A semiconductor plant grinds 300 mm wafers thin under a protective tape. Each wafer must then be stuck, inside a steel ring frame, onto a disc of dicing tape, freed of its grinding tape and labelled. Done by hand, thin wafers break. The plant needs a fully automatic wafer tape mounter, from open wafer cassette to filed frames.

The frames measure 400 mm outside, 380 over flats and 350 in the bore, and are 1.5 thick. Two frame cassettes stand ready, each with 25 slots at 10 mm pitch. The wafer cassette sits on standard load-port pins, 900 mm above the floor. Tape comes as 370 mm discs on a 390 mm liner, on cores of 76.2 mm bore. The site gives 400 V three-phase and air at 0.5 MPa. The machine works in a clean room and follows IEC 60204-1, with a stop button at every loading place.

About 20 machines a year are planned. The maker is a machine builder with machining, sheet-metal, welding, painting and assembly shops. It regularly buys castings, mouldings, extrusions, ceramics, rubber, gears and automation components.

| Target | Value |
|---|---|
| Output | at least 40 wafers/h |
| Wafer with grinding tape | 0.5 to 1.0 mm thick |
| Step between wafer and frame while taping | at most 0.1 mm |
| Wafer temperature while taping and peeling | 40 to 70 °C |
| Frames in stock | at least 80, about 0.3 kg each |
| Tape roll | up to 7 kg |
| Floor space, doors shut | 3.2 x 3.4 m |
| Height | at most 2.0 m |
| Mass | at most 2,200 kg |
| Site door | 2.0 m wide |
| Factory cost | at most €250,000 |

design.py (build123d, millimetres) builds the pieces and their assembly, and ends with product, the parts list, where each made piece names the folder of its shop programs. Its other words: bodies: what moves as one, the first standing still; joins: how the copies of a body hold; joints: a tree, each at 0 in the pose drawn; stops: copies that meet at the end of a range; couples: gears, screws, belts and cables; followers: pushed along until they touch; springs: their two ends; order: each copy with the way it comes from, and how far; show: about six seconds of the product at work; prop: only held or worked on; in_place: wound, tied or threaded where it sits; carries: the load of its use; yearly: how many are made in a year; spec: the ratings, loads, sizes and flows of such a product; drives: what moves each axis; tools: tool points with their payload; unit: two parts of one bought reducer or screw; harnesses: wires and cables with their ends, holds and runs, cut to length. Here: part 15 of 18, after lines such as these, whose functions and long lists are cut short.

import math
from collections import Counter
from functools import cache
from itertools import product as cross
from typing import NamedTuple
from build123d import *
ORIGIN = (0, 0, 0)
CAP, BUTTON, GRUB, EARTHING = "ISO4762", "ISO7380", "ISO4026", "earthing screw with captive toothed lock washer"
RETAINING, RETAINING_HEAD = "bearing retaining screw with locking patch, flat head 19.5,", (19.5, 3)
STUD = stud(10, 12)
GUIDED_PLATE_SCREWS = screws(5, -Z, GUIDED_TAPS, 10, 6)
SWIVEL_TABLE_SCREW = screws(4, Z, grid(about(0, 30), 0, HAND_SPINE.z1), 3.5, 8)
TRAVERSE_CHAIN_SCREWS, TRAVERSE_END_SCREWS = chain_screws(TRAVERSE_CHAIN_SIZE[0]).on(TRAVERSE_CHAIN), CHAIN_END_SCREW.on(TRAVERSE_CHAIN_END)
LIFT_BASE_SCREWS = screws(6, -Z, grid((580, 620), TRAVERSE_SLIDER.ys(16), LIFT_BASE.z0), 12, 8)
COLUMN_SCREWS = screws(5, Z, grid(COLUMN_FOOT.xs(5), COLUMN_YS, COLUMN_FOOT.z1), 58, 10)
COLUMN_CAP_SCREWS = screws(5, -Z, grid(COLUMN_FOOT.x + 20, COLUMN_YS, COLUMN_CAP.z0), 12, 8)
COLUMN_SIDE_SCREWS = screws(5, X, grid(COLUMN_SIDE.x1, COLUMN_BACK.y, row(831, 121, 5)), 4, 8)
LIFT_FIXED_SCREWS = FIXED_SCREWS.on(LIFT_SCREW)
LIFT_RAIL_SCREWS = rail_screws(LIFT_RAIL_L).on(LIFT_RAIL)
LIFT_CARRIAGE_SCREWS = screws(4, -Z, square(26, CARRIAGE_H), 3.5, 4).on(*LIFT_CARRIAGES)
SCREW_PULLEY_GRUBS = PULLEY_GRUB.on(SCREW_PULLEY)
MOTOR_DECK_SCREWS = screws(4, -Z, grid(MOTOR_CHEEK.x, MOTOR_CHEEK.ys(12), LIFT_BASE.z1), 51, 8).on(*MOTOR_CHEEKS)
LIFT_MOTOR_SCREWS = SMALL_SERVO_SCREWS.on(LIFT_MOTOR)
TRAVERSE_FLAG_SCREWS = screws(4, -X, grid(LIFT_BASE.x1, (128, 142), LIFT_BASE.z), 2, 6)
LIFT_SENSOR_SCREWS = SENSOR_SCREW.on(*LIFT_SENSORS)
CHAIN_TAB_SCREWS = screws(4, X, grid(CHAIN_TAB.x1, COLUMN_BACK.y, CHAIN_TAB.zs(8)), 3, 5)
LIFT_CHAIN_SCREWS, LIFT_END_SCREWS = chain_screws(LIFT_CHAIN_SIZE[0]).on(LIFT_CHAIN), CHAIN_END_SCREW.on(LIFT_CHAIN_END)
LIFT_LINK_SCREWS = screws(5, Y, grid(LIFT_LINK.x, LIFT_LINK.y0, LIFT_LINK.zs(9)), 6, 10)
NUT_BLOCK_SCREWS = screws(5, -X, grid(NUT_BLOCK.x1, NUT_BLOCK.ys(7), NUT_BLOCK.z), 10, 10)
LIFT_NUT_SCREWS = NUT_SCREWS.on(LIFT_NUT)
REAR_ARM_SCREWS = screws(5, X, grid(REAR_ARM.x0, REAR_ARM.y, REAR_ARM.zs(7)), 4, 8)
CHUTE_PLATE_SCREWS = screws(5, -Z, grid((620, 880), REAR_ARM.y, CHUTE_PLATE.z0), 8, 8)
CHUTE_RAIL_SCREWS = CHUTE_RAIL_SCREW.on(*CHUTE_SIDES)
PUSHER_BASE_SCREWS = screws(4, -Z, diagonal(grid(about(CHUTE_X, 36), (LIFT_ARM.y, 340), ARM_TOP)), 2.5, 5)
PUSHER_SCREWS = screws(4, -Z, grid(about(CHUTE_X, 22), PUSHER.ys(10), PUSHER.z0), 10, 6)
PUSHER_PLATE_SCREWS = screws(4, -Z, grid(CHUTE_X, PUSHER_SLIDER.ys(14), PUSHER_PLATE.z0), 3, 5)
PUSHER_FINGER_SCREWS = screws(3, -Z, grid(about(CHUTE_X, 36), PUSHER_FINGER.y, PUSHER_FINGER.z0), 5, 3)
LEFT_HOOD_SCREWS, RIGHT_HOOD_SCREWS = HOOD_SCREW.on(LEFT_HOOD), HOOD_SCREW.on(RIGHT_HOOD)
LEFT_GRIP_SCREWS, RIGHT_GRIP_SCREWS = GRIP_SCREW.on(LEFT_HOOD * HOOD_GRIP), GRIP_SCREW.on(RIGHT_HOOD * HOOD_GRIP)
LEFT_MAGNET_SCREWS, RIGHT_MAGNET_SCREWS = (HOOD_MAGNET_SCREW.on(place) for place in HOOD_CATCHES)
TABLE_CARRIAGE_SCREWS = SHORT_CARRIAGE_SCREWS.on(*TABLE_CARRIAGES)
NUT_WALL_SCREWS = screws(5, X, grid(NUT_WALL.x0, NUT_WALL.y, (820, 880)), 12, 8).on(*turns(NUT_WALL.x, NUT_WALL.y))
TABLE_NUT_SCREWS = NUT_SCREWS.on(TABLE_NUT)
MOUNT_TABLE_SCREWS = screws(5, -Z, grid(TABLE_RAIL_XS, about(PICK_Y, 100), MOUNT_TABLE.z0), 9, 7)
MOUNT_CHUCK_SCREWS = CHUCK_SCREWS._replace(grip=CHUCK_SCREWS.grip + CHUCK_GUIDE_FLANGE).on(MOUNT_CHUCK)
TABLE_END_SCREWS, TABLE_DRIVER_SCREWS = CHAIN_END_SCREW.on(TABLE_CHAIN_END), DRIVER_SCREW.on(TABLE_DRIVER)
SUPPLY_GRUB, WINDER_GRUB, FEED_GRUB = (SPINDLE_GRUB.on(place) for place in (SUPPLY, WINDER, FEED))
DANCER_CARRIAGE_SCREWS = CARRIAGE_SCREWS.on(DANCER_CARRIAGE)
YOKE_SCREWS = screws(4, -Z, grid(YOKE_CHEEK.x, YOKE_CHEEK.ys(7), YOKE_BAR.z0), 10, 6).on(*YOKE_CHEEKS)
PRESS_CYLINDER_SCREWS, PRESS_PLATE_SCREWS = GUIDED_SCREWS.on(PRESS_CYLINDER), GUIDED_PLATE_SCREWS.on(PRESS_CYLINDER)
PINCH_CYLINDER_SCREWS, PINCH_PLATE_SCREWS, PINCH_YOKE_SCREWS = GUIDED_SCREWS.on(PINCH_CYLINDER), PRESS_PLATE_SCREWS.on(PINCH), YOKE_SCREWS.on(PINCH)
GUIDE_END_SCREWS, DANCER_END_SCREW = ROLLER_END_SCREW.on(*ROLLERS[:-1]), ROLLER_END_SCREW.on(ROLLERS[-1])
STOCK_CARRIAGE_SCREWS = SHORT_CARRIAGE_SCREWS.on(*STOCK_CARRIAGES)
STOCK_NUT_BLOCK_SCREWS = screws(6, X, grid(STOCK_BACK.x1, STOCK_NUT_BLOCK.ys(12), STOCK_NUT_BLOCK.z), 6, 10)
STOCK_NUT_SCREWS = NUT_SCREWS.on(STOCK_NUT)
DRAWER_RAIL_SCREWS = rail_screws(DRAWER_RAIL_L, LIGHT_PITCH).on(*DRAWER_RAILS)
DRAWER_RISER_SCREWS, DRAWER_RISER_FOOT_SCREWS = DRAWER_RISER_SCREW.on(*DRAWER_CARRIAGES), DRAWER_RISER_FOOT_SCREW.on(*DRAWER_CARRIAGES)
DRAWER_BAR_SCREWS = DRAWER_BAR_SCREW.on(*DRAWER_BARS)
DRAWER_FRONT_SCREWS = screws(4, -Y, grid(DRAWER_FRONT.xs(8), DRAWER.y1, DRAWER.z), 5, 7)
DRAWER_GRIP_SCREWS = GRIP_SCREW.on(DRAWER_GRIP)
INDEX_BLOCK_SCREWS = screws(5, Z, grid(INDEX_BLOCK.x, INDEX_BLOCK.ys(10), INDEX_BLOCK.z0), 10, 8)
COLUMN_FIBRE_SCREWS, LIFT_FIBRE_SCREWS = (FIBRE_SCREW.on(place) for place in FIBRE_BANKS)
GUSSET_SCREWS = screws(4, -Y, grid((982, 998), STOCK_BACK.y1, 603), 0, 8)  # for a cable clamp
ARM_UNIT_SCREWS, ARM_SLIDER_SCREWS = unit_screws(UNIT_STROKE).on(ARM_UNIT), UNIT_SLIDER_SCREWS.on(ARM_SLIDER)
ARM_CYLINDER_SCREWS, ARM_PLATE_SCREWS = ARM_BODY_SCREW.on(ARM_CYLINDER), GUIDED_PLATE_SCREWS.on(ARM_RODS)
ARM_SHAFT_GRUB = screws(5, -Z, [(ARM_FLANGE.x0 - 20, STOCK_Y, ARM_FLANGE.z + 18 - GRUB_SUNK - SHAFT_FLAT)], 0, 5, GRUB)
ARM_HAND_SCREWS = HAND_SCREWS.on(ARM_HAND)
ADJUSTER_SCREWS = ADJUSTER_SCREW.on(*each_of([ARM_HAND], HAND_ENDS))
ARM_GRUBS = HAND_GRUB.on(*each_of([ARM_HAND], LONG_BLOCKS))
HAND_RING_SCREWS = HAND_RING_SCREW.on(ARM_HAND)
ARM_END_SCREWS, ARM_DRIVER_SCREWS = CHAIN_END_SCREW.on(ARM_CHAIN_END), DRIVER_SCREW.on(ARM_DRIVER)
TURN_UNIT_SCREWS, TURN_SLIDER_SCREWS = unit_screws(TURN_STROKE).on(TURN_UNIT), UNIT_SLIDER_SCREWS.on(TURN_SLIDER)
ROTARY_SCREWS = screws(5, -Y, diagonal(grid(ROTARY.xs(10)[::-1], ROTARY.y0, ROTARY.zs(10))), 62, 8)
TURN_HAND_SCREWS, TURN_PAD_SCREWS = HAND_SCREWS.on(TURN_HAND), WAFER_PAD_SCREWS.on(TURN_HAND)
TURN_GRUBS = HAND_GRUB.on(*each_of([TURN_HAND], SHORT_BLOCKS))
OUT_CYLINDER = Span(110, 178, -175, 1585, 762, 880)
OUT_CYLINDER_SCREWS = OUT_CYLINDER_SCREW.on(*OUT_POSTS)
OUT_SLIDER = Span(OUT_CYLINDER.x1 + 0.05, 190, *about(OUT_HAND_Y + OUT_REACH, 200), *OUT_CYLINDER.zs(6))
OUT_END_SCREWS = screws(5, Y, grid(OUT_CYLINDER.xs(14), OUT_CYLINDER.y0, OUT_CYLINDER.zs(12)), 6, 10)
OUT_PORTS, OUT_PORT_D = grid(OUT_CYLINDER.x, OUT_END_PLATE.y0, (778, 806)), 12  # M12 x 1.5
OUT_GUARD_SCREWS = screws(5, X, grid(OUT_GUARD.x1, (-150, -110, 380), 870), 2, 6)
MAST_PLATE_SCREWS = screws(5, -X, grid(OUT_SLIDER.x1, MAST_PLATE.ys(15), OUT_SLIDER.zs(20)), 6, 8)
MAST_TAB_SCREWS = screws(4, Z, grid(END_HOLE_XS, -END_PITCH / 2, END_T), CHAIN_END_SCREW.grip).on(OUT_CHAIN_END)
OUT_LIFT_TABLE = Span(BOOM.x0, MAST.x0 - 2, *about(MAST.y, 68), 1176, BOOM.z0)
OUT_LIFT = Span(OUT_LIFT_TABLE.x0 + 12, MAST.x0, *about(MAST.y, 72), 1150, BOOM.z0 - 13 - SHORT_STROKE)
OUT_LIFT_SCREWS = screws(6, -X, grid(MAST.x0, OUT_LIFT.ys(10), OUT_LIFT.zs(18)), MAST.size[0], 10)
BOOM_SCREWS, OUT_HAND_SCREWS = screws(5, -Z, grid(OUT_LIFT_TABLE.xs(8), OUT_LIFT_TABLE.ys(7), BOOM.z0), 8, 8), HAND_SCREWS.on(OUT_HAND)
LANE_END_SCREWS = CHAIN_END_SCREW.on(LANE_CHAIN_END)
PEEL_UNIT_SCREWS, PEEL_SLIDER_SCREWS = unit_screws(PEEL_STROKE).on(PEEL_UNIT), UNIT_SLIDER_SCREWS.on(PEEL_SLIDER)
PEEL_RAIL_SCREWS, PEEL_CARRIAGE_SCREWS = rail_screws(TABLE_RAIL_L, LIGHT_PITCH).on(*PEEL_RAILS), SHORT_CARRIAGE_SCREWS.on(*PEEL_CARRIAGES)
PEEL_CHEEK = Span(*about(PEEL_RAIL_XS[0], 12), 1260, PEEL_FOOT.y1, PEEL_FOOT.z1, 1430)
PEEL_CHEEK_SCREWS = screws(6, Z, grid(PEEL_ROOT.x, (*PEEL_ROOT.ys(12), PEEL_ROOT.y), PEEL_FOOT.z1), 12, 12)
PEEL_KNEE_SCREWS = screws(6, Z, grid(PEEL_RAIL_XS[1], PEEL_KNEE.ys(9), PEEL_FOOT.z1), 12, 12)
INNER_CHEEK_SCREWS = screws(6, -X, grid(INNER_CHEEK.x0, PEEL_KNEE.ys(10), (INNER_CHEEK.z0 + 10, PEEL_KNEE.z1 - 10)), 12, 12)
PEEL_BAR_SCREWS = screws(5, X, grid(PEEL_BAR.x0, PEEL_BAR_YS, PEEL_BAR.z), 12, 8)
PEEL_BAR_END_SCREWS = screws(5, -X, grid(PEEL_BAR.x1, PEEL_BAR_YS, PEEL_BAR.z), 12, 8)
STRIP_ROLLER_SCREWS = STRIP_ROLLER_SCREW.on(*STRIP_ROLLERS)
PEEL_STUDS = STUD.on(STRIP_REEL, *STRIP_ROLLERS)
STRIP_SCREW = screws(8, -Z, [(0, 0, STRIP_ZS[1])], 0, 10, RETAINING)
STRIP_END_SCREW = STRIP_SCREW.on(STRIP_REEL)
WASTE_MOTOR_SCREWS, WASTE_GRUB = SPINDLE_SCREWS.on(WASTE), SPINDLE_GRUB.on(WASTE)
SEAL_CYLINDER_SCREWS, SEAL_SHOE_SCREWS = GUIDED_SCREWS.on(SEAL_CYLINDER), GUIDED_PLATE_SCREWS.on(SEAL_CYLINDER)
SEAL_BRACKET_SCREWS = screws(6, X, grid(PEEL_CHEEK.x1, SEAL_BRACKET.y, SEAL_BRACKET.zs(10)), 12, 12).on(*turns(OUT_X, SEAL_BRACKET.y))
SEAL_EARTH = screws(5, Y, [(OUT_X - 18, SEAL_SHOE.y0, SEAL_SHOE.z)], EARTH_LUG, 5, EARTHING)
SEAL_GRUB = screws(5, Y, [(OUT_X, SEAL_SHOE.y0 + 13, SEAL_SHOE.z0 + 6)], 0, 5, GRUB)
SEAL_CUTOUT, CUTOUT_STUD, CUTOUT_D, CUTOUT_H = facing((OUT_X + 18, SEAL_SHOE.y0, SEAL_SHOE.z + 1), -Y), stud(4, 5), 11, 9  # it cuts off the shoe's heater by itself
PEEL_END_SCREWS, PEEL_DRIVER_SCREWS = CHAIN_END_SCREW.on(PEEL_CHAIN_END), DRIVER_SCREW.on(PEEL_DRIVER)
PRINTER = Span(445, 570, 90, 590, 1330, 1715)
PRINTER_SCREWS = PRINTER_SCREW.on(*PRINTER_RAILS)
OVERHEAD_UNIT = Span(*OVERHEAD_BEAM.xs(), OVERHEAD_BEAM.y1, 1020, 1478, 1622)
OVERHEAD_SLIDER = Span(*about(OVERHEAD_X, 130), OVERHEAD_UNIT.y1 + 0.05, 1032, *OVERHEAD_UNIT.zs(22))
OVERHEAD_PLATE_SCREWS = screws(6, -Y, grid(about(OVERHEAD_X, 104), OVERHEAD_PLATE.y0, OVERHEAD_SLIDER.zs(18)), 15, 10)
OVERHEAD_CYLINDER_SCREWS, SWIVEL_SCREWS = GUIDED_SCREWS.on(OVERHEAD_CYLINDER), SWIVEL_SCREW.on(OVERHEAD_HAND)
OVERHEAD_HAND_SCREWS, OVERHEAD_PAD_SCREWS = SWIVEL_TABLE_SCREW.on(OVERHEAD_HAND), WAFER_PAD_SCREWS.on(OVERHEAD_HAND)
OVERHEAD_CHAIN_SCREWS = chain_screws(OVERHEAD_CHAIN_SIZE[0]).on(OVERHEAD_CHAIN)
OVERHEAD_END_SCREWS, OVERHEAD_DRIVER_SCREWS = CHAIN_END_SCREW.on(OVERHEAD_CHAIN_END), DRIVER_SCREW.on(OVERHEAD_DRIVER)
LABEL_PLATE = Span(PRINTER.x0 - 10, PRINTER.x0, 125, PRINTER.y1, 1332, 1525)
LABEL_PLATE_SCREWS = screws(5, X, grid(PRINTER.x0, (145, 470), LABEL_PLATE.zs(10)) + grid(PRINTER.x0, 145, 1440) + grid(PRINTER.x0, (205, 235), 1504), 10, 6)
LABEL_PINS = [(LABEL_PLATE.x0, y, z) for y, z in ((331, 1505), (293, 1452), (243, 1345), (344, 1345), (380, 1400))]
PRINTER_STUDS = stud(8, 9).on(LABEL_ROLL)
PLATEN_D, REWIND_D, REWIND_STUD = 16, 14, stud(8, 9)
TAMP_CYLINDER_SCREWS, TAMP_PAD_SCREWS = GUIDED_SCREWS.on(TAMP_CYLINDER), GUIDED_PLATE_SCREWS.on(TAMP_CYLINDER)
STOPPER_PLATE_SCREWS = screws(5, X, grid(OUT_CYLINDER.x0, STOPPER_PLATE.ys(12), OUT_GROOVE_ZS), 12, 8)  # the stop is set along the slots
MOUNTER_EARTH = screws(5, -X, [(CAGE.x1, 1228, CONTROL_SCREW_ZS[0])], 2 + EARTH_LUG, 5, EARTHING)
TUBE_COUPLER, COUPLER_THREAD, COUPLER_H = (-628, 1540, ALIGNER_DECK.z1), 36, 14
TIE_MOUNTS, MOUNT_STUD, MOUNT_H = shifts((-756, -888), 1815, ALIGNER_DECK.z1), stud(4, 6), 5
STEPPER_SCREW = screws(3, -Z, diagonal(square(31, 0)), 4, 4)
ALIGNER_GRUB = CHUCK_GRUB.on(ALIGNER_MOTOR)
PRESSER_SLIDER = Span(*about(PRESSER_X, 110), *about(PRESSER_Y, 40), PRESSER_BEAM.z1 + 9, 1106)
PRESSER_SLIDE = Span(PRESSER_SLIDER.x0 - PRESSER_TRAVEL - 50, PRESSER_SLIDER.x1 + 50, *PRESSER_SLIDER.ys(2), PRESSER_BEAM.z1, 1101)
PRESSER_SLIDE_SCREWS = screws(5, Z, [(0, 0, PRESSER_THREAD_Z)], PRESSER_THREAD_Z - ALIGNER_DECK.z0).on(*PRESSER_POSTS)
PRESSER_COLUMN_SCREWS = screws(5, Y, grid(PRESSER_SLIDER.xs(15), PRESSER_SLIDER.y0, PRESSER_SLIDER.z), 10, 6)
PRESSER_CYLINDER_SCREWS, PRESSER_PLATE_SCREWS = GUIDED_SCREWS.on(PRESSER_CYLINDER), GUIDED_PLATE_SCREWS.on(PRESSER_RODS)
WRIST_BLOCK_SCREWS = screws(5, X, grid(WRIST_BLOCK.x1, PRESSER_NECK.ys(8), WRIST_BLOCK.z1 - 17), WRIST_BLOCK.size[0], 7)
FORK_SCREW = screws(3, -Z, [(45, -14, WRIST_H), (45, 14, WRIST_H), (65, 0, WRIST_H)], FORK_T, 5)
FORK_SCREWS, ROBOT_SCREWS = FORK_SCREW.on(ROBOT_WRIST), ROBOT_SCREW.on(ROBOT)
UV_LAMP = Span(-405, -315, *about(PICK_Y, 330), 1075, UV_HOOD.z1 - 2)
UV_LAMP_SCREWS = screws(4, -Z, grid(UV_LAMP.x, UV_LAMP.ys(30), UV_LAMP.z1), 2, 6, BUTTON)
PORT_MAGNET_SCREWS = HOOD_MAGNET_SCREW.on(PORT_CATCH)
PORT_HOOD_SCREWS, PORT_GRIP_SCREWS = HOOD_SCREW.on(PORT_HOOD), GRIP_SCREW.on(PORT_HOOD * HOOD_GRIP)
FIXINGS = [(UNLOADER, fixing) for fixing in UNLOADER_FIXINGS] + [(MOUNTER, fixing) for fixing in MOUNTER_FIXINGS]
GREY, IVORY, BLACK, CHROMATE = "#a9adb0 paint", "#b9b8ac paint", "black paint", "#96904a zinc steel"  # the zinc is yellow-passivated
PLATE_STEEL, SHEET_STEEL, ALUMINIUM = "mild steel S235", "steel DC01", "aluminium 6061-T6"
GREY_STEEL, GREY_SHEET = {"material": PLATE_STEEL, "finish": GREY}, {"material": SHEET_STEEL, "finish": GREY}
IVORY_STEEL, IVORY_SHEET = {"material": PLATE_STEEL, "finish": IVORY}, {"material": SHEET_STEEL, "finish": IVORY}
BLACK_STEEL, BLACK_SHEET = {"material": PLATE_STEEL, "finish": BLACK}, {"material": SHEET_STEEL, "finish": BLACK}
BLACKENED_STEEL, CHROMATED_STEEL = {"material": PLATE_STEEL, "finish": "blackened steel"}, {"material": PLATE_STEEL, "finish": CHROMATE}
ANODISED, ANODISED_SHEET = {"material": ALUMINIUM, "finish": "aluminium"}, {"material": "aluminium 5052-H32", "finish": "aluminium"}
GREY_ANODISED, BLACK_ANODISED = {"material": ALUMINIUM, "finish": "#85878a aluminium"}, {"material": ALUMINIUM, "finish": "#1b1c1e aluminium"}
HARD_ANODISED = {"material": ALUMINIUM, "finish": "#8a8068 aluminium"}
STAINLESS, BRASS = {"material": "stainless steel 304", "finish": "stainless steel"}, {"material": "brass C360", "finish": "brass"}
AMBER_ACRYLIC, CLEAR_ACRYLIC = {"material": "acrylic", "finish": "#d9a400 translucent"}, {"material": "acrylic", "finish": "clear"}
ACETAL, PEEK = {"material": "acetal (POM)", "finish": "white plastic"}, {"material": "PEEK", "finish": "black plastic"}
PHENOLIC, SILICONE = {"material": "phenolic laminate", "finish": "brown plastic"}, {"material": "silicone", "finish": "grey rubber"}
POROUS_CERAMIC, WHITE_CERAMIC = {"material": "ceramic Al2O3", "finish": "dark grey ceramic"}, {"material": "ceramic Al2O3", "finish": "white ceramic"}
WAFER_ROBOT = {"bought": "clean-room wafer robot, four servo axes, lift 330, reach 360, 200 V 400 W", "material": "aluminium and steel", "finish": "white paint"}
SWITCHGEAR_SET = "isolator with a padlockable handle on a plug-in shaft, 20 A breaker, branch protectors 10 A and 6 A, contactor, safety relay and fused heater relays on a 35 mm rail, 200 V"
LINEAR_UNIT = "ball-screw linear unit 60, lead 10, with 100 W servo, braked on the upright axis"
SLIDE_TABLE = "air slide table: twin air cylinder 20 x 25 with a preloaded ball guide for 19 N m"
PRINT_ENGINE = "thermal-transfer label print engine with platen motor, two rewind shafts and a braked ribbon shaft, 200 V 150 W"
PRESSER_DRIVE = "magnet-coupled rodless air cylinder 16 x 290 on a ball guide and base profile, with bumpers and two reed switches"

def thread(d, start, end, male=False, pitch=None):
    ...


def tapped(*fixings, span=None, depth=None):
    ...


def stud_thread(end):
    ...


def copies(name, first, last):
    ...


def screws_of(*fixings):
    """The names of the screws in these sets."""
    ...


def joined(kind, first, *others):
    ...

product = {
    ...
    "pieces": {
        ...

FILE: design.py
        "Index knob": {"bought": "index plunger M12 x 1.5, pin 6, with knob", "material": "PA6 and steel", "finish": "black plastic", "grams": 25},
        "Stock collar": {"folder": "stock_collar", **ANODISED},
        "Stock guide": {"folder": "stock_guide", **STAINLESS},
        "Ring frame": {"bought": "film frame 300", "material": "stainless steel", "finish": "stainless steel", "grams": 290, "prop": True},
        "Arm beam": {"folder": "arm_beam", **ANODISED},
        "Arm unit": {"bought": LINEAR_UNIT, "material": "aluminium and steel", "finish": "aluminium", "grams": 3600},
        "Arm adapter": {"folder": "arm_adapter", **ANODISED},
        "Arm flange": {"folder": "arm_flange", **ANODISED},
        "Arm cylinder": {"bought": "guided air cylinder 20 x 25", "material": "aluminium", "finish": "aluminium", "grams": 720},
        "Shaft collar": {"bought": "slit clamp collar 16 x 34 x 9 with its screw", "material": "steel", "finish": "blackened steel", "grams": 45},
        "Arm shaft": {"folder": "arm_shaft", **STAINLESS},
        "Frame hand carrier": {"folder": "frame_hand_carrier", **ANODISED},
        "Hand ring": {"folder": "hand_ring", **ANODISED},
        "Arm chain": {"bought": "drag chain 15 x 26 inside, R 48, travel 480", "material": "pa6 glass filled", "finish": "black plastic", "grams": 170},
        "Turnover unit": {"bought": LINEAR_UNIT, "material": "aluminium and steel", "finish": "aluminium", "grams": 2400},
        "Turnover plate": {"folder": "turnover_plate", **ANODISED},
        "Rotary actuator": {"bought": "rack and pinion rotary actuator 180 degrees, 5 N m, clamp hub 16, with vacuum feed-through", "material": "aluminium", "finish": "aluminium", "grams": 1100},
        "Rotary hub": {"bought": "rack and pinion rotary actuator 180 degrees, 5 N m, clamp hub 16, with vacuum feed-through", "material": "steel", "finish": "bright steel", "grams": 320},
        "Turnover hand carrier": {"folder": "turnover_hand_carrier", **ANODISED},
        "Turnover shaft": {"folder": "turnover_shaft", **STAINLESS},
        "Outfeed deck": {"folder": "outfeed_deck", **CHROMATED_STEEL},
        "Outfeed post": {"folder": "outfeed_post", **CHROMATED_STEEL},
        "Peel table post": {"folder": "peel_table_post", **ANODISED},
        "Peel bed pedestal": {"folder": "peel_bed_pedestal", **CHROMATED_STEEL},
        "Pedestal flange": {"folder": "pedestal_flange", **CHROMATED_STEEL},
        "Air service unit": {"bought": "air service unit G1/4, shut-off valve and filter-regulator, on a foot bracket", "material": "aluminium and PC", "finish": "light grey plastic", "grams": 750},
        "Vacuum box end": {"folder": "vacuum_box_end", **ANODISED},
        "Ejector bank": {"bought": "bank of 9 vacuum ejectors with pressure switches, 24 V", "material": "PBT and aluminium", "finish": "white plastic", "grams": 780},
        "Vacuum box riser": {"folder": "vacuum_box_riser", **CHROMATED_STEEL},
        "Vacuum box top": {"folder": "vacuum_box_top", **ANODISED_SHEET},
        "Lane chain": {"bought": "drag chain 15 x 26 inside, split crossbars, R 30, travel 510", "material": "pa6 glass filled", "finish": "black plastic", "grams": 380},
        "Lane trough": {"folder": "lane_trough", **STAINLESS},
        "Outfeed chain": {"bought": "drag chain 15 x 26 inside, split crossbars, R 63, travel 1420", "material": "pa6 glass filled", "finish": "black plastic", "grams": 260},
        "Peel chain": {"bought": "drag chain 15 x 26 inside, R 75, travel 510", "material": "pa6 glass filled", "finish": "black plastic", "grams": 130},
        "Peel table": {"folder": "peel_table", **ANODISED},
        "Outfeed cylinder": {"bought": "rodless air cylinder 40 x 1420 with linear guide, slot nuts and three reed switches", "material": "aluminium", "finish": "aluminium", "grams": 17500, "threads": tapped(OUT_END_SCREWS, OUT_GUARD_SCREWS, OUT_CYLINDER_SCREWS, STOPPER_PLATE_SCREWS, span=OUT_CYLINDER)},
        "Outfeed slider": {"bought": "rodless air cylinder 40 x 1420 with linear guide, slot nuts and three reed switches", "material": "aluminium", "finish": "aluminium", "grams": 1400, "threads": tapped(MAST_PLATE_SCREWS, span=OUT_SLIDER)},
        "Outfeed end plate": {"folder": "outfeed_end_plate", **BLACK_ANODISED},
        "Outfeed guard": {"folder": "outfeed_guard", **STAINLESS},
        "Throttle elbow": {"bought": "elbow throttle check valve M12 x 1.5, push-in 8", "material": "PBT and brass", "finish": "white plastic", "grams": 30, "threads": thread(OUT_PORT_D, ORIGIN, (0, 0, -8), male=True, pitch=1.5)},
        "Mast plate": {"folder": "mast_plate", **ANODISED},
        "Mast": {"folder": "mast", **ANODISED},
        "Lift slide": {"bought": SLIDE_TABLE, "material": "aluminium", "finish": "aluminium", "grams": 600, "threads": tapped(OUT_LIFT_SCREWS, span=OUT_LIFT)},
        "Lift slide table": {"bought": SLIDE_TABLE, "material": "steel", "finish": "ground steel", "grams": 650, "threads": tapped(BOOM_SCREWS, span=OUT_LIFT_TABLE)},
        "Stopper plate": {"folder": "stopper_plate", **CHROMATED_STEEL},
        "Stopper cylinder": {"bought": "stopper air cylinder 40 x 30, rod 25", "material": "aluminium", "finish": "aluminium", "grams": 550},
        "Stopper rod": {"bought": "stopper air cylinder 40 x 30, rod 25", "material": "steel", "finish": "chrome", "grams": 330},
        "Outfeed boom": {"folder": "outfeed_boom", **ANODISED},
        "Peel bed": {"folder": "peel_bed", **ANODISED},
        "Ioniser supply": {"bought": "ioniser controller, 24 V 10 W", "material": "ABS", "finish": "#c9c5b4 plastic", "grams": 900},
        "Peel cheek": {"folder": "peel_cheek", **ANODISED, "threads": tapped(PEEL_STUDS, span=PEEL_CHEEK, depth=12)},
        "Inner peel cheek": {"folder": "inner_peel_cheek", **ANODISED},
        "Peel knee": {"folder": "peel_knee", **ANODISED},
        "Peel foot": {"folder": "peel_foot", **ANODISED},
        "Peel bar": {"folder": "peel_bar", **STAINLESS},
        "Strip reel shaft": {"folder": "strip_reel_shaft", **STAINLESS, "threads": stud_thread(STUD)},
        "Seal bracket": {"folder": "seal_bracket", **ANODISED},
        "Strip reel": {"bought": "reel of heat-seal peeling tape, 50 wide", "material": "PET", "finish": "white plastic", "grams": 250, "prop": True},
        "Strip roller shaft": {"folder": "strip_roller_shaft", **STAINLESS, "threads": stud_thread(STUD)},
        "Strip roller": {"folder": "strip_roller", "material": "PTFE", "finish": "white plastic"},
        "Seal insulator": {"folder": "seal_insulator", **PHENOLIC},
        "Seal shoe": {"folder": "seal_shoe", **BRASS},
        "Seal heater": {"bought": "cartridge heater 6 x 60, 200 V 100 W, with cold end and thermocouple", "material": "stainless steel", "finish": "stainless steel", "grams": 13},
        "Seal thermostat": {"bought": "bimetal over-temperature cut-out, opens at 220 C, 250 V 2 A, stud M4", "material": "brass", "finish": "nickel", "grams": 5, "threads": stud_thread(CUTOUT_STUD)},
        "Waste spool": {"folder": "waste_spool", **HARD_ANODISED},
        "Notched post": {"folder": "notched_post", **GREY_STEEL},
        "Cage end sill": {"folder": "cage_end_sill", **GREY_STEEL},
        "Cage side sill": {"folder": "cage_side_sill", **GREY_STEEL},
        "Mullion": {"folder": "mullion", **GREY_STEEL},
        "Notched mullion": {"folder": "notched_mullion", **GREY_STEEL},
        "Guard rail": {"folder": "guard_rail", **GREY_STEEL},
        "Roof rail": {"folder": "roof_rail", **GREY_STEEL},
        "Printer rail": {"folder": "printer_rail", **GREY_STEEL},
        "Panel rail": {"folder": "panel_rail", **GREY_STEEL},
        "Overhead beam": {"folder": "overhead_beam", **GREY_STEEL},
        "Overhead unit": {"bought": "ball-screw linear unit 144, lead 20, stroke 1050, with 200 W servo", "material": "aluminium and steel", "finish": "aluminium", "grams": 15500, "threads": tapped(OVERHEAD_CHAIN_SCREWS, span=OVERHEAD_UNIT)},
        "Overhead slider": {"bought": "ball-screw linear unit 144, lead 20, stroke 1050, with 200 W servo", "material": "aluminium", "finish": "aluminium", "grams": 900, "threads": tapped(OVERHEAD_PLATE_SCREWS, span=OVERHEAD_SLIDER)},
        "Overhead plate": {"folder": "overhead_plate", **ANODISED},
        "Long cylinder": {"bought": "guided air cylinder 20 x 150 with end lock", "material": "aluminium", "finish": "aluminium", "grams": 1150},
        "Long cylinder rods": {"bought": "guided air cylinder 20 x 150 with end lock", "material": "steel", "finish": "chrome", "grams": 560, "threads": tapped(GUIDED_PLATE_SCREWS, depth=10)},
        "Swivel unit": {"bought": "rack and pinion rotary actuator 90 degrees, 0.9 N m, with table", "material": "aluminium", "finish": "aluminium", "grams": 560},
        "Swivel table": {"bought": "rack and pinion rotary actuator 90 degrees, 0.9 N m, with table", "material": "aluminium", "finish": "aluminium", "grams": 170, "threads": tapped(SWIVEL_TABLE_SCREW)},
        "Overhead chain": {"bought": "drag chain 11 x 26 inside, R 22, travel 1050", "material": "pa6 glass filled", "finish": "black plastic", "grams": 200},
        "Ioniser": {"bought": "ionising blower, 24 V 20 W, in its tilting yoke", "material": "ABS and steel", "finish": "#b9b5a4 plastic", "grams": 1100},
        "Door switch": {"bought": "safety door switch 65 x 90, locking, 2 NC 1 NO, 24 V", "material": "PA6", "finish": "black plastic", "grams": 320},
        "Door key": {"folder": "door_key", **IVORY_STEEL},
        "Twin catch": {"bought": "twin magnet catch 208 long, 2 x 40 N", "material": "ABS and steel", "finish": "white plastic", "grams": 70},
        "Label printer": {"bought": PRINT_ENGINE, "material": "steel", "finish": "#dedbd0 paint", "grams": 16000, "threads": tapped(PRINTER_SCREWS, LABEL_PLATE_SCREWS, PRINTER_STUDS, span=PRINTER)},
        "Rewind shaft": {"bought": PRINT_ENGINE, "material": "steel", "finish": "bright steel", "grams": 45, "threads": tapped(REWIND_STUD)},
        "Label plate": {"folder": "label_plate", **BLACK_ANODISED, "threads": [hole for x, y, z in LABEL_PINS for hole in thread(8, (0, y - LABEL_PLATE.y0, z - LABEL_PLATE.z0), (10, y - LABEL_PLATE.y0, z - LABEL_PLATE.z0))]},
        "Label guide pin": {"folder": "label_guide_pin", **BLACK_ANODISED, "threads": thread(8, ORIGIN, (0, 0, -9), male=True)},
        "Label edge": {"folder": "label_edge", **STAINLESS},
        "Label spindle": {"folder": "label_spindle", **BLACK_ANODISED, "threads": thread(8, ORIGIN, (0, 0, -9), male=True)},
        "Label roll shaft": {"folder": "label_roll_shaft", **STAINLESS, "threads": thread(8, ORIGIN, (0, 0, -9), male=True)},
        "Label sleeve": {"folder": "label_sleeve", **ACETAL},
        "Label collar": {"folder": "label_collar", **ACETAL},
        "Label keeper": {"folder": "label_keeper", **BLACK_ANODISED},
        "Label reader": {"bought": "bar-code reader on its bracket, 24 V 3 W", "material": "zinc", "finish": "grey paint", "grams": 260},
        "Label pad": {"folder": "label_pad", **ACETAL},
        "Exhaust hose": {"bought": "corrugated aluminium hose 76 with square flange, with a conical filter insert H13", "material": "aluminium", "finish": "polished aluminium", "grams": 260},
        "Control panel": {"folder": "control_panel", **CHROMATED_STEEL},
        "Triple servo drive": {"bought": "three-axis servo drive, 3 x 0.4 kW, 200 V, 90 x 168 x 135", "material": "PC and aluminium", "finish": "dark grey plastic", "grams": 1900},
        "Controller": {"bought": "PLC with motion, field-bus and temperature modules on a 35 mm rail, 24 V", "material": "PC", "finish": "dark grey plastic", "grams": 1400},
        "Switchgear": {"bought": SWITCHGEAR_SET, "material": "PA6", "finish": "light grey plastic", "grams": 1300},
        "Isolator handle": {"bought": SWITCHGEAR_SET, "material": "PA6 and steel", "finish": "red plastic", "grams": 130},
        "Control cover": {"folder": "control_cover", **IVORY_SHEET},
        "Cable seal": {"folder": "cable_seal", "material": "rubber EPDM", "finish": "black rubber"},
        "Control cover cap": {"folder": "control_cover_cap", **IVORY_SHEET},
        "Upper door": {"folder": "upper_door", **IVORY_SHEET},
        "Tape door": {"folder": "tape_door", **IVORY_SHEET},
        "Lane door": {"folder": "lane_door", **IVORY_SHEET},
        "Side panel": {"folder": "side_panel", **IVORY_SHEET},
        "Cable hood": {"folder": "cable_hood", **IVORY_SHEET},
        "Lower door": {"folder": "lower_door", **IVORY_SHEET},
        "Door pane": {"folder": "door_pane", **CLEAR_ACRYLIC},
        "Rear panel": {"folder": "rear_panel", **IVORY_SHEET},
        "Mounter roof": {"folder": "mounter_roof", **IVORY_SHEET},
        "Transformer box": {"bought": "isolating transformer 400 to 200 V, 10 kVA, with back-up supply, in its floor box", "material": "steel and copper", "finish": "#cfc9b8 paint", "grams": 150000},
        "Loader base side": {"folder": "loader_base_side", **GREY_STEEL},
        "Loader floor": {"folder": "loader_floor", **BLACK_STEEL},
        "Robot bed": {"folder": "robot_bed", **BLACK_STEEL},
        "Aligner stand leg": {"folder": "aligner_stand_leg", **BLACK_STEEL},
        "Aligner stand cross rail": {"folder": "aligner_stand_cross_rail", **BLACK_STEEL},
        "Lamp shelf": {"folder": "lamp_shelf", **BLACK_STEEL},
        "Aligner deck": {"folder": "aligner_deck", **BLACK_STEEL},
        "Loader sill": {"folder": "loader_sill", **GREY_STEEL},
        "Lamp supply": {"bought": "ultraviolet lamp ballast, 200 V 250 W, on its foot", "material": "steel", "finish": CHROMATE, "grams": 9000},
        "Loader bulkhead": {"folder": "loader_bulkhead", **CHROMATED_STEEL},
        "Signal socket": {"bought": "D-sub panel socket, 15 poles, snap-in, solder cups", "material": "PBT and steel", "finish": "zinc steel", "grams": 10},
        "Supply socket": {"bought": "circular panel socket, 4 poles, 250 V 7 A, M16 x 1, solder cups", "material": "zinc", "finish": "zinc steel", "grams": 14, "threads": thread(16, ORIGIN, (0, 0, -12), male=True, pitch=1)},
        "Tube coupler": {"bought": "self-sealing multi-tube coupler, 14 push-in ways 6, M36 x 1.5", "material": "PBT and brass", "finish": "black plastic", "grams": 120, "threads": thread(COUPLER_THREAD, ORIGIN, (0, 0, -20), male=True, pitch=1.5)},
        "Tie mount": {"bought": "screw-in cable tie mount M4", "material": "PA6", "finish": "white plastic", "grams": 2, "threads": stud_thread(MOUNT_STUD)},
        "Aligner pillar": {"folder": "aligner_pillar", **BLACK_ANODISED},
        "Aligner plate": {"folder": "aligner_plate", **BLACKENED_STEEL},
        "Aligner spacer": {"folder": "aligner_spacer", **STAINLESS},
        "Aligner mount": {"folder": "aligner_mount", **ANODISED},
        "Aligner motor": {"bought": "stepper motor NEMA 17, hollow shaft with rotary vacuum inlet, 24 V, 0.4 N m", "material": "steel", "finish": "black paint", "grams": 330, "threads": tapped(STEPPER_SCREW)},
        "Aligner motor shaft": {"bought": "stepper motor NEMA 17, hollow shaft with rotary vacuum inlet, 24 V, 0.4 N m", "material": "steel", "finish": "steel", "grams": 35},
        "Aligner base": {"folder": "aligner_base", **CHROMATED_STEEL},
        "Aligner cover": {"folder": "aligner_cover", **BLACK_SHEET},
        "Aligner cover end": {"folder": "aligner_cover_end", **BLACK_SHEET},
        "Aligner chuck": {"folder": "aligner_chuck", **PEEK},
        "Presser slide": {"bought": PRESSER_DRIVE, "material": "aluminium and steel", "finish": "#4a4c50 aluminium", "grams": 3400, "threads": tapped(PRESSER_SLIDE_SCREWS, span=PRESSER_SLIDE)},
        "Presser slider": {"bought": PRESSER_DRIVE, "material": "aluminium", "finish": "#3a3c40 aluminium", "grams": 380, "threads": tapped(PRESSER_COLUMN_SCREWS, span=PRESSER_SLIDER)},
        "Presser column": {"folder": "presser_column", **BLACK_ANODISED},
        "Presser cylinder": {"bought": "guided air cylinder 20 x 75 with end lock", "material": "aluminium", "finish": "#222b3c aluminium", "grams": 720},
        "Presser rods": {"bought": "guided air cylinder 20 x 75 with end lock", "material": "steel", "finish": "chrome", "grams": 390, "threads": tapped(GUIDED_PLATE_SCREWS, depth=10)},
        "Presser housing": {"folder": "presser_housing", "material": ALUMINIUM, "finish": "#3a3c3e aluminium"},
        "Wrist block": {"folder": "wrist_block", **BLACK_ANODISED},
        "Lamp chamber base": {"folder": "lamp_chamber_base", **BLACK_STEEL},
        "Lamp chamber hood": {"folder": "lamp_chamber_hood", **STAINLESS},
        "Lamp chamber front": {"folder": "lamp_chamber_front", **STAINLESS},
        "Ultraviolet lamp": {"bought": "ultraviolet lamp 365 nm, 200 W, with reflector, shutter and fan", "material": "aluminium and quartz", "finish": "aluminium", "grams": 3200, "threads": tapped(UV_LAMP_SCREWS, span=UV_LAMP)},
        "Robot body": {**WAFER_ROBOT, "grams": 28000},
        "Robot column": {**WAFER_ROBOT, "grams": 5000},
        "Robot upper arm": {**WAFER_ROBOT, "grams": 1500},
        "Robot forearm": {**WAFER_ROBOT, "grams": 900},
        "Robot wrist": {**WAFER_ROBOT, "grams": 300, "threads": tapped(FORK_SCREW)},
        "Wafer fork": {"folder": "wafer_fork", **WHITE_CERAMIC},
        "Fork cover": {"folder": "fork_cover", **STAINLESS},
        "Wafer": {"bought": "wafer 300", "material": "silicon", "finish": "chrome", "grams": 128, "prop": True},
        "Edge camera": {"bought": "CCD camera with lens and ring light on its hanger, 24 V 5 W", "material": "aluminium", "finish": "black paint", "grams": 600},
        "Port plate": {"folder": "port_plate", **BLACK_STEEL},
        "Port stage": {"folder": "port_stage", **ANODISED},
        "Coupling pin": {"bought": "kinematic coupling pin 12 x 13, stud M8", "material": "stainless steel", "finish": "stainless steel", "grams": 14, "threads": thread(8, ORIGIN, (0, 0, -10), male=True)},
        "Port hood": {"folder": "port_hood", **AMBER_ACRYLIC},
        "Port side": {"folder": "port_side", **AMBER_ACRYLIC},
        "Loader wall": {"folder": "loader_wall", **IVORY_SHEET},
        "Loader roof": {"folder": "loader_roof", **IVORY_SHEET},
        **{fixing.name: {"bought": f"{fixing.kind} {fixing.size}"} for _, fixing in FIXINGS if fixing.kind in (CAP, BUTTON, GRUB)},
        STRIP_SCREW.name: {"bought": f"{RETAINING} {STRIP_SCREW.size}", **STAINLESS, "grams": 11, "threads": stud_thread(STRIP_SCREW)},
        MOUNTER_EARTH.name: {"bought": f"{EARTHING} {MOUNTER_EARTH.size}", "material": "brass", "finish": "nickel", "grams": 3.5, "threads": stud_thread(MOUNTER_EARTH)},
    },
    "bodies": {
        "frame": ["Unloader floor-1"],
        "chute column": [
            "Traverse slider-1", "Column foot-1", "Fixed support-1", "Column front-1", "Column back-1", "Column side-1", "Lift base-1",
            "Column cap-1", "End bearing outer-1", "Lift rail-1", *copies("Lift sensor", 1, 3), *copies("Motor cheek", 1, 2), "Motor deck-1",
            "Lift motor-1", "Lift belt-1", "Traverse flag-1", "Lift chain-1", "Wide chain end-1", "Chain tab-1", *copies("Stop buffer", 1, 2), *screws_of(TRAVERSE_END_SCREWS, LIFT_FIXED_SCREWS, COLUMN_SIDE_SCREWS,
            COLUMN_SCREWS, COLUMN_CAP_SCREWS, LIFT_RAIL_SCREWS, LIFT_SENSOR_SCREWS, LIFT_MOTOR_SCREWS, MOTOR_DECK_SCREWS, TRAVERSE_FLAG_SCREWS,
            LIFT_CHAIN_SCREWS, CHAIN_TAB_SCREWS, LIFT_BASE_SCREWS),
        ],
        "near absorber rod": ["Absorber rod-1"],
        "far absorber rod": ["Absorber rod-2"],
        "chute screw": ["Fixed support rings-1", "Ball screw-1", "Screw lock nut-1", "Screw pulley-1", "End bearing inner-1", *screws_of(SCREW_PULLEY_GRUBS)],
        "chute": [
            "Chain end-1", *screws_of(LIFT_END_SCREWS),
            "Ball nut-1", "Nut block-1", *copies("Rail carriage", 1, 2), "Lift link-1", "Rear arm-1", "Lift arm-1", "Chute plate-1",
            *copies("Chute post", 1, 2), *copies("Chute rail", 1, 2), *copies("Chute roller", 1, 18), "Pusher base-1", "Pusher cylinder-1",
            *screws_of(LIFT_NUT_SCREWS, REAR_ARM_SCREWS, NUT_BLOCK_SCREWS, LIFT_CARRIAGE_SCREWS, LIFT_LINK_SCREWS, CHUTE_PLATE_SCREWS,
            CHUTE_RAIL_SCREWS, PUSHER_BASE_SCREWS, PUSHER_SCREWS),
        ],
        "chute motor": ["Lift motor shaft-1", "Motor pulley-1"],
        "pusher": ["Pusher slider-1", "Pusher plate-1", "Pusher finger-1", *screws_of(PUSHER_PLATE_SCREWS, PUSHER_FINGER_SCREWS)],
        "left hood": [
            *copies("Hinge eye", 1, 2), "Hood stile-1", "Hood front-1", "Hood top-1", "Hood magnet-1", "Bow handle-1", *screws_of(LEFT_GRIP_SCREWS, LEFT_MAGNET_SCREWS,
            LEFT_HOOD_SCREWS),
        ],
        "right hood": [
            *copies("Hinge eye", 3, 4), "Hood stile-2", "Hood front-2", "Hood top-2", "Hood magnet-2", "Bow handle-2", *screws_of(RIGHT_GRIP_SCREWS, RIGHT_MAGNET_SCREWS,
            RIGHT_HOOD_SCREWS),
        ],
        "unloader door": [*copies("Hinge eye", 5, 6), "Unloader door-1", *copies("Door pull", 1, 2)],
        "near door": [*copies("Hinge eye", 25, 26), "Unloader door-2", *copies("Door pull", 11, 12)],
        "mount table": [
            *copies("Short carriage", 1, 4), "Ball nut-2", "Nut wall-1", *copies("Table saddle", 1, 2), "Mount table-1", "Chain driver-1", "Wide chain end-2",
            *screws_of(TABLE_END_SCREWS, TABLE_DRIVER_SCREWS),
            *copies("Chuck spring", 1, 3), *copies("Frame pin", 1, 2), *screws_of(TABLE_NUT_SCREWS, MOUNT_TABLE_SCREWS,
            TABLE_CARRIAGE_SCREWS, NUT_WALL_SCREWS),
        ],
        "table screw": ["Fixed support rings-2", "Ball screw-2", "Screw lock nut-2", "Coupling-1", "Servo shaft-1", "End bearing inner-2"],
        "dancer": [
            "Rail carriage-3", "Dancer block-1", "Roller shaft-6", *copies("Roller bearing inner", 11, 12), *screws_of(DANCER_CARRIAGE_SCREWS,
            DANCER_END_SCREW),
        ],
        "mount chuck": ["Chuck insulator-1", "Chuck heater-1", "Chuck body-1", "Chuck disc-1", *copies("Chuck guide", 1, 3), *screws_of(MOUNT_CHUCK_SCREWS)],
        "first guide": ["Guide roller-1", *copies("Roller bearing outer", 1, 2)],
        "second guide": ["Guide roller-2", *copies("Roller bearing outer", 3, 4)],
        "third guide": ["Guide roller-3", *copies("Roller bearing outer", 5, 6)],
        "front guide": ["Guide roller-4", *copies("Roller bearing outer", 7, 8)],
        "liner guide": ["Liner roller-1", *copies("Roller bearing outer", 18, 19)],
        "loop guide": ["Guide roller-5", *copies("Roller bearing outer", 9, 10)],
        "dancer roller": ["Guide roller-6", *copies("Roller bearing outer", 11, 12)],
        "press yoke": [
            "Short cylinder rods-1", "Yoke bar-1", *copies("Roller bearing outer", 13, 14), *copies("Yoke cheek", 1, 2),
            *screws_of(PRESS_PLATE_SCREWS, YOKE_SCREWS),
        ],
        "press roller": ["Press roller core-1", "Press roller sleeve-1", *copies("Roller bearing inner", 13, 14)],
        "pinch yoke": ["Short cylinder rods-4", "Yoke bar-2", *copies("Roller bearing outer", 16, 17), *copies("Yoke cheek", 3, 4), *screws_of(PINCH_PLATE_SCREWS, PINCH_YOKE_SCREWS)],
        "pinch roller": ["Press roller core-2", *copies("Roller bearing inner", 16, 17)],
        "supply spindle": [*copies("Spindle bearing inner", 1, 2), "Gear motor shaft-1", "Reel spindle-1", *copies("Core chuck", 1, 2), *screws_of(SUPPLY_GRUB)],
        "winder spindle": [*copies("Spindle bearing inner", 3, 4), "Gear motor shaft-2", "Reel spindle-2", *screws_of(WINDER_GRUB)],
        "feed roller": [
            *copies("Spindle bearing inner", 5, 6), "Gear motor shaft-3", "Reel spindle-3", "Feed roller sleeve-1", "Roller bearing inner-15",
            *screws_of(FEED_GRUB),
        ],
        "stock lift": [
            *copies("Short carriage", 5, 8), "Ball nut-3", "Stock nut block-1", "Stock back plate-1", *copies("Stock gusset", 1, 2), "Stock shelf-1",
            "Fibre amplifier-2", "Index block-1", *copies("Drawer riser", 1, 2), *copies("Rail carriage", 4, 5), *screws_of(STOCK_NUT_SCREWS,
            STOCK_CARRIAGE_SCREWS, STOCK_NUT_BLOCK_SCREWS, LIFT_FIBRE_SCREWS, GUSSET_SCREWS, INDEX_BLOCK_SCREWS, DRAWER_RISER_SCREWS, DRAWER_RISER_FOOT_SCREWS),
        ],
        "stock screw": ["End bearing inner-3", "Fixed support rings-3", "Stock screw-1", "Screw lock nut-3", "Coupling-2", "Servo shaft-2"],
        "stock drawer": [
            "Drawer plate-1", *copies("Drawer rail", 1, 2), *copies("Drawer bar", 1, 3), "Drawer front-1", "Bow handle-3", "Index plunger-1", *copies("Stop buffer", 7, 9),
            "Ring frame-1", *screws_of(DRAWER_RAIL_SCREWS, DRAWER_BAR_SCREWS, DRAWER_FRONT_SCREWS, DRAWER_GRIP_SCREWS),
        ],
        "index pin": ["Index knob-1"],
        "frame arm": ["Unit slider-1", "Arm adapter-1", "Chain driver-2", "Chain end-2", "Short cylinder rods-5", *screws_of(ARM_END_SCREWS, ARM_DRIVER_SCREWS, ARM_PLATE_SCREWS, ARM_SLIDER_SCREWS)],
        "frame hand": [
            "Arm cylinder-1", "Arm flange-1", "Arm shaft-1", *copies("Shaft collar", 1, 2), *screws_of(ADJUSTER_SCREWS), "Hand spine-1", *copies("Cup bracket", 1, 2), *copies("Hand knob", 1, 2),
            *copies("Suction cup", 1, 4), "Frame hand carrier-1", "Hand ring-1", *screws_of(ARM_CYLINDER_SCREWS, ARM_SHAFT_GRUB, ARM_HAND_SCREWS,
            HAND_RING_SCREWS, ARM_GRUBS),
        ],
        "turnover lift": ["Unit slider-2", "Turnover plate-1", "Rotary actuator-1", *screws_of(TURN_SLIDER_SCREWS, ROTARY_SCREWS)],

        "turnover hand": [
            "Rotary hub-1", "Hand spine-2", *copies("Cup bracket", 3, 4), *copies("Hand knob", 3, 4), *copies("Suction cup", 5, 8), "Wafer pad-1", "Pad lip-1",
            "Turnover hand carrier-1", "Turnover shaft-1", *screws_of(TURN_PAD_SCREWS, TURN_HAND_SCREWS, TURN_GRUBS),
        ],
        "outfeed arm": ["Outfeed slider-1", "Mast plate-1", "Mast-1", "Lift slide-1", "Shock absorber-3", "Chain end-3",
                        *screws_of(OUT_LIFT_SCREWS, MAST_PLATE_SCREWS, MAST_TAB_SCREWS)],
        "label absorber rod": ["Absorber rod-3"],
        "label stop": ["Stopper rod-1"],
        "outfeed hand": [
            "Lift slide table-1", "Hand spine-3", *copies("Cup bracket", 5, 6), *copies("Hand knob", 5, 6), *copies("Suction cup", 9, 12),
            "Outfeed boom-1", *screws_of(OUT_HAND_SCREWS, BOOM_SCREWS),
        ],
        "peel head": [
            *copies("Short carriage", 9, 12), "Inner peel cheek-1", "Peel knee-1", "Chain end-4", "Chain end-6", "Photo sensor-5", *screws_of(LANE_END_SCREWS),
            *screws_of(PEEL_CARRIAGE_SCREWS, PEEL_KNEE_SCREWS, INNER_CHEEK_SCREWS, PEEL_BAR_END_SCREWS, PEEL_END_SCREWS, PEEL_DRIVER_SCREWS),
            "Unit slider-3", "Peel cheek-1", "Peel foot-1", "Peel bar-1", "Strip reel shaft-1", "Seal bracket-1", "Chuck spring-4", "Short cylinder-2", "Chain driver-3",
            *copies("Strip roller shaft", 1, 2), *screws_of(PEEL_BAR_SCREWS, STRIP_ROLLER_SCREWS),
            "Spindle housing-4", *copies("Spindle bearing outer", 7, 8), "Torque motor-2", *screws_of(PEEL_CHEEK_SCREWS, SEAL_BRACKET_SCREWS,
            STRIP_END_SCREW, SEAL_CYLINDER_SCREWS, WASTE_MOTOR_SCREWS, PEEL_SLIDER_SCREWS),
        ],
        "strip reel": ["Strip reel-1"],
        "lead roller": ["Strip roller-1"],
        "return roller": ["Strip roller-2"],
        "seal shoe": ["Short cylinder rods-2", "Seal insulator-1", "Seal shoe-1", "Seal heater-1", "Seal thermostat-1", *screws_of(SEAL_SHOE_SCREWS, SEAL_GRUB, SEAL_EARTH)],
        "waste spool": [*copies("Spindle bearing inner", 7, 8), "Gear motor shaft-4", "Waste spool-1", *screws_of(WASTE_GRUB)],
        "overhead carriage": [
            "Overhead slider-1", "Overhead plate-1", "Chain driver-4", "Chain end-5", "Long cylinder-1",
            *screws_of(OVERHEAD_PLATE_SCREWS, OVERHEAD_CYLINDER_SCREWS, OVERHEAD_END_SCREWS, OVERHEAD_DRIVER_SCREWS),
        ],
        "overhead hand": ["Long cylinder rods-1", "Swivel unit-1", *screws_of(SWIVEL_SCREWS)],
        "overhead swivel": [
            "Swivel table-1", "Hand spine-4", *copies("Cup bracket", 7, 8), *copies("Hand knob", 7, 8), *copies("Suction cup", 13, 16), "Wafer pad-2", "Pad lip-2",
            *screws_of(OVERHEAD_PAD_SCREWS, OVERHEAD_HAND_SCREWS),
        ],
        "label pad": ["Short cylinder rods-3", "Label pad-1", *screws_of(TAMP_PAD_SCREWS)],
        "ribbon winder": ["Rewind shaft-1", "Label spindle-1"],
        "label winder": ["Rewind shaft-2", "Label spindle-2"],
        "ribbon supply": ["Rewind shaft-3", "Label spindle-3"],
        "label drum": ["Label sleeve-1"],
        "side door": [*copies("Hinge eye", 7, 8), "Upper door-1", "Door pull-3", "Door pane-1"],
        "side lower door": [*copies("Hinge eye", 9, 10), "Lower door-1", "Door pull-4"],
        "tape door": [*copies("Hinge eye", 11, 12), "Tape door-1", "Door key-1", "Door pull-5", "Door pane-2"],
        "lane door": [*copies("Hinge eye", 23, 24), "Lane door-1", "Door pull-10", "Stop button-4", "Stop button nut-4"],
        "isolator": ["Isolator handle-1"],
        "stock door": [*copies("Hinge eye", 13, 14), "Upper door-2", "Door key-2", "Door pull-6", "Door pane-3"],
        "stock lower door": [*copies("Hinge eye", 15, 16), "Lower door-2", "Door pull-7"],
        "aligner chuck": ["Aligner motor shaft-1", "Aligner chuck-1", *screws_of(ALIGNER_GRUB)],
        "presser slide": ["Presser slider-1", "Presser column-1", "Presser cylinder-1", *screws_of(PRESSER_COLUMN_SCREWS, PRESSER_CYLINDER_SCREWS)],
        "presser": ["Presser rods-1", "Presser housing-1", "Wrist block-1", "Stop buffer-10", *screws_of(PRESSER_PLATE_SCREWS, WRIST_BLOCK_SCREWS)],
        "robot column": ["Robot column-1"],
        "robot upper arm": ["Robot upper arm-1"],
        "robot forearm": ["Robot forearm-1"],
        "robot wrist": ["Robot wrist-1", "Wafer fork-1", "Fork cover-1", "Wafer-1", *screws_of(FORK_SCREWS)],
        "port hood": [
            *copies("Hinge eye", 17, 18), "Hood stile-3", "Port hood-1", "Hood top-3", "Hood magnet-3", "Bow handle-4", *screws_of(PORT_GRIP_SCREWS, PORT_MAGNET_SCREWS,
            PORT_HOOD_SCREWS),
        ],
        "loader door": [*copies("Hinge eye", 19, 20), "Upper door-3", "Door pull-8", "Door pane-4"],
        "loader lower door": [*copies("Hinge eye", 21, 22), "Lower door-3", "Door pull-9"],
    },
    "joins": [
        *joined("weld", "Unloader base side-1", *copies("Unloader base end", 1, 2), *copies("Unloader base end", 3, 4), *copies("Foot pad", 1, 2)),
        *joined("weld", "Unloader base side-2", *copies("Unloader base end", 1, 2), *copies("Unloader base end", 3, 4), *copies("Foot pad", 3, 4)),
        *joined("weld", "Stand leg-1", "Stand long rail-1", "Stand long rail-3", *copies("Stand short rail", 1, 2), "Stand pad-1"),
        *joined("weld", "Stand leg-2", "Stand long rail-1", "Stand long rail-3", *copies("Stand short rail", 3, 4), "Stand pad-2"),
        *joined("weld", "Stand leg-3", "Stand long rail-2", "Stand long rail-4", *copies("Stand short rail", 3, 4), "Stand pad-2"),
        *joined("weld", "Stand leg-4", "Stand long rail-2", "Stand long rail-4", *copies("Stand short rail", 1, 2), "Stand pad-1"),
        *joined("weld", "Stand long rail-1", *copies("Stand pad", 1, 2)),
        *joined("weld", "Stand long rail-2", *copies("Stand pad", 1, 2)),
        *joined("weld", "Stand short rail-1", "Stand pad-1"),
        *joined("weld", "Stand short rail-3", "Stand pad-2"),
        *joined("weld", "Corner post-1", "Cabinet sill-1", "Shelf rail-1", "Cabinet head rail-1", "Cabinet side rail-1", "Cabinet side rail-3", "Rail tab-1", "Post shoe-1"),
        *joined("weld", "Corner post-2", "Cabinet sill-1", "Shelf rail-1", "Cabinet head rail-1", "Cabinet side rail-2", "Cabinet side rail-4", "Post shoe-4", *copies("Catch tab", 1, 2)),
        *joined("weld", "Corner post-3", "Cabinet sill-3", "Shelf rail-2", "Cabinet head rail-2", "Cabinet side rail-2", "Cabinet side rail-4", "Post shoe-2", "Bench rail-1", "Bench rail-3", *copies("Bench side rail", 3, 4), "Bench top-1", "Wall batten-2", *copies("Hinge leaf", 1, 2)),
        *joined("weld", "Corner post-4", "Cabinet sill-3", "Shelf rail-2", "Cabinet head rail-2", "Cabinet side rail-1", "Cabinet side rail-3", "Rail tab-2", "Post shoe-3", "Bench rail-1", "Bench rail-3", *copies("Bench side rail", 1, 2), "Bench top-1", "Wall batten-1"),
        *joined("weld", "Cabinet sill-2", *copies("Bench leg", 1, 2)),
        *joined("weld", "Shelf rail-1", *copies("Cabinet side rail", 3, 4)),
        *joined("weld", "Shelf rail-2", *copies("Cabinet side rail", 3, 4)),
        *joined("weld", "Cabinet side rail-1", *copies("Rail tab", 1, 2)),
        *joined("weld", "Bench leg-1", "Bench rail-2", *copies("Bench side rail", 3, 4), "Bench top-1"),
        *joined("weld", "Bench leg-2", "Bench rail-2", *copies("Bench side rail", 1, 2), "Bench top-1"),
        *joined("weld", "Bench rail-1", "Bench top-1"),
        *joined("weld", "Bench rail-2", "Bench top-1"),
        *joined("weld", "Bench side rail-1", "Bench top-1"),
        *joined("weld", "Bench side rail-3", "Bench top-1"),
        *joined("weld", "Bench top-1", *copies("Stage riser", 1, 4), *copies("Post block", 1, 4)),
        *joined("weld", "Cassette wall-1", *copies("Catch tab", 3, 6)),
        *joined("weld", "Hood hinge leaf-1", "Cassette wall-1"),
        *joined("weld", "Hood hinge leaf-2", "Cassette wall-1"),
        *joined("weld", "Hood hinge leaf-3", "Cassette wall-1"),
        *joined("weld", "Hood hinge leaf-4", "Cassette wall-1"),
        *joined("weld", "Hinge eye-1", "Hood stile-1"),
        *joined("weld", "Hinge eye-2", "Hood stile-1"),
        *joined("weld", "Hinge eye-3", "Hood stile-2"),
        *joined("weld", "Hinge eye-4", "Hood stile-2"),
        *joined("weld", "Hinge eye-5", "Unloader door-1"),
        *joined("weld", "Hinge eye-6", "Unloader door-1"),
        *joined("weld", "Corner post-4", *copies("Hinge leaf", 19, 20)),
        *joined("weld", "Unloader door-2", *copies("Hinge eye", 25, 26)),
        *joined("weld", "Mounter base side-1", *copies("Mounter bearer", 1, 7), *copies("Foot pad", 5, 7)),
        *joined("weld", "Mounter base side-2", *copies("Mounter bearer", 1, 7), *copies("Foot pad", 8, 10)),
        *joined("weld", "Table stand leg-1", "Leg shoe-1", "Table stand cross rail-1", *copies("Table stand side rail", 1, 2)),
        *joined("weld", "Table stand leg-2", "Leg shoe-2", "Table stand cross rail-2", *copies("Table stand side rail", 1, 2)),
        *joined("weld", "Table stand leg-3", "Leg shoe-3", "Table stand cross rail-1", *copies("Table stand side rail", 3, 4)),
        *joined("weld", "Table stand leg-4", "Leg shoe-4", "Table stand cross rail-2", *copies("Table stand side rail", 3, 4)),
        *joined("weld", "Outfeed stand leg-1", "Leg shoe-5", "Outfeed stand side rail-1", "Cabinet side rail-5"),
        *joined("weld", "Outfeed stand leg-2", "Leg shoe-6", "Table stand cross rail-3", "Outfeed stand side rail-1"),
        *joined("weld", "Outfeed stand leg-3", "Leg shoe-7", "Table stand cross rail-3", "Outfeed stand side rail-2"),
        *joined("weld", "Outfeed stand leg-4", "Leg shoe-8", "Cabinet side rail-5", "Stand short rail-5"),
        *joined("weld", "Outfeed stand side rail-2", "Cabinet side rail-5"),
        *joined("weld", "Deck-1", "Tape pillar-1", *copies("Side guard post", 1, 2)),
        *joined("weld", "Stock foot-1", *copies("Stock column", 1, 2)),
        *joined("weld", "Stock column-1", "Stock cap-1", "Stock tie-1"),
        *joined("weld", "Stock column-2", "Stock cap-1", "Stock tie-1"),
        *joined("weld", "Stock back plate-1", *copies("Stock gusset", 1, 2), "Stock shelf-1"),
        *joined("weld", "Stock gusset-1", "Stock shelf-1"),
        *joined("weld", "Stock gusset-2", "Stock shelf-1"),
        *joined("weld", "Outfeed deck-1", *copies("Outfeed post", 1, 2), "Peel bed pedestal-2", "Peel bed pedestal-1"),
        *joined("weld", "Peel bed pedestal-2", "Pedestal flange-1"),
        *joined("weld", "Peel bed pedestal-1", "Pedestal flange-2"),
        *joined("weld", "Mast plate-1", "Mast-1"),
        *joined("weld", "Notched post-1", "Cage end sill-1", "Cage side sill-1", "Cage end sill-3", "Cage side sill-3", *copies("Hinge leaf", 3, 6)),
        *joined("weld", "Mounter bearer-1", *copies("Post block", 5, 6)),
        *joined("weld", "Roof rail-3", *copies("Roof rail", 1, 2)),
        *joined("weld", "Corner post-5", *copies("Hinge leaf", 17, 18)),
        *joined("weld", "Corner post-5", "Cage end sill-1", "Cage side sill-2", "Cage end sill-3", "Cage side sill-4"),
        *joined("weld", "Corner post-6", "Cage end sill-2", "Cage side sill-2", "Cage end sill-4", "Cage side sill-4", "Guard rail-1", "Panel rail-1", *copies("Hinge leaf", 9, 12)),
        *joined("weld", "Corner post-7", "Cage end sill-2", "Cage side sill-1", "Cage end sill-4", "Cage side sill-3"),
        *joined("weld", "Cage end sill-2", "Mullion-2"),
        *joined("weld", "Cage side sill-1", "Mullion-1"),
        *joined("weld", "Cage side sill-2", "Notched mullion-1"),
        *joined("weld", "Mullion-1", "Cage side sill-3"),
        *joined("weld", "Notched mullion-1", "Cage side sill-4", "Panel rail-1", *copies("Hinge leaf", 7, 8)),
        *joined("weld", "Mullion-2", "Cage end sill-4", "Guard rail-1"),
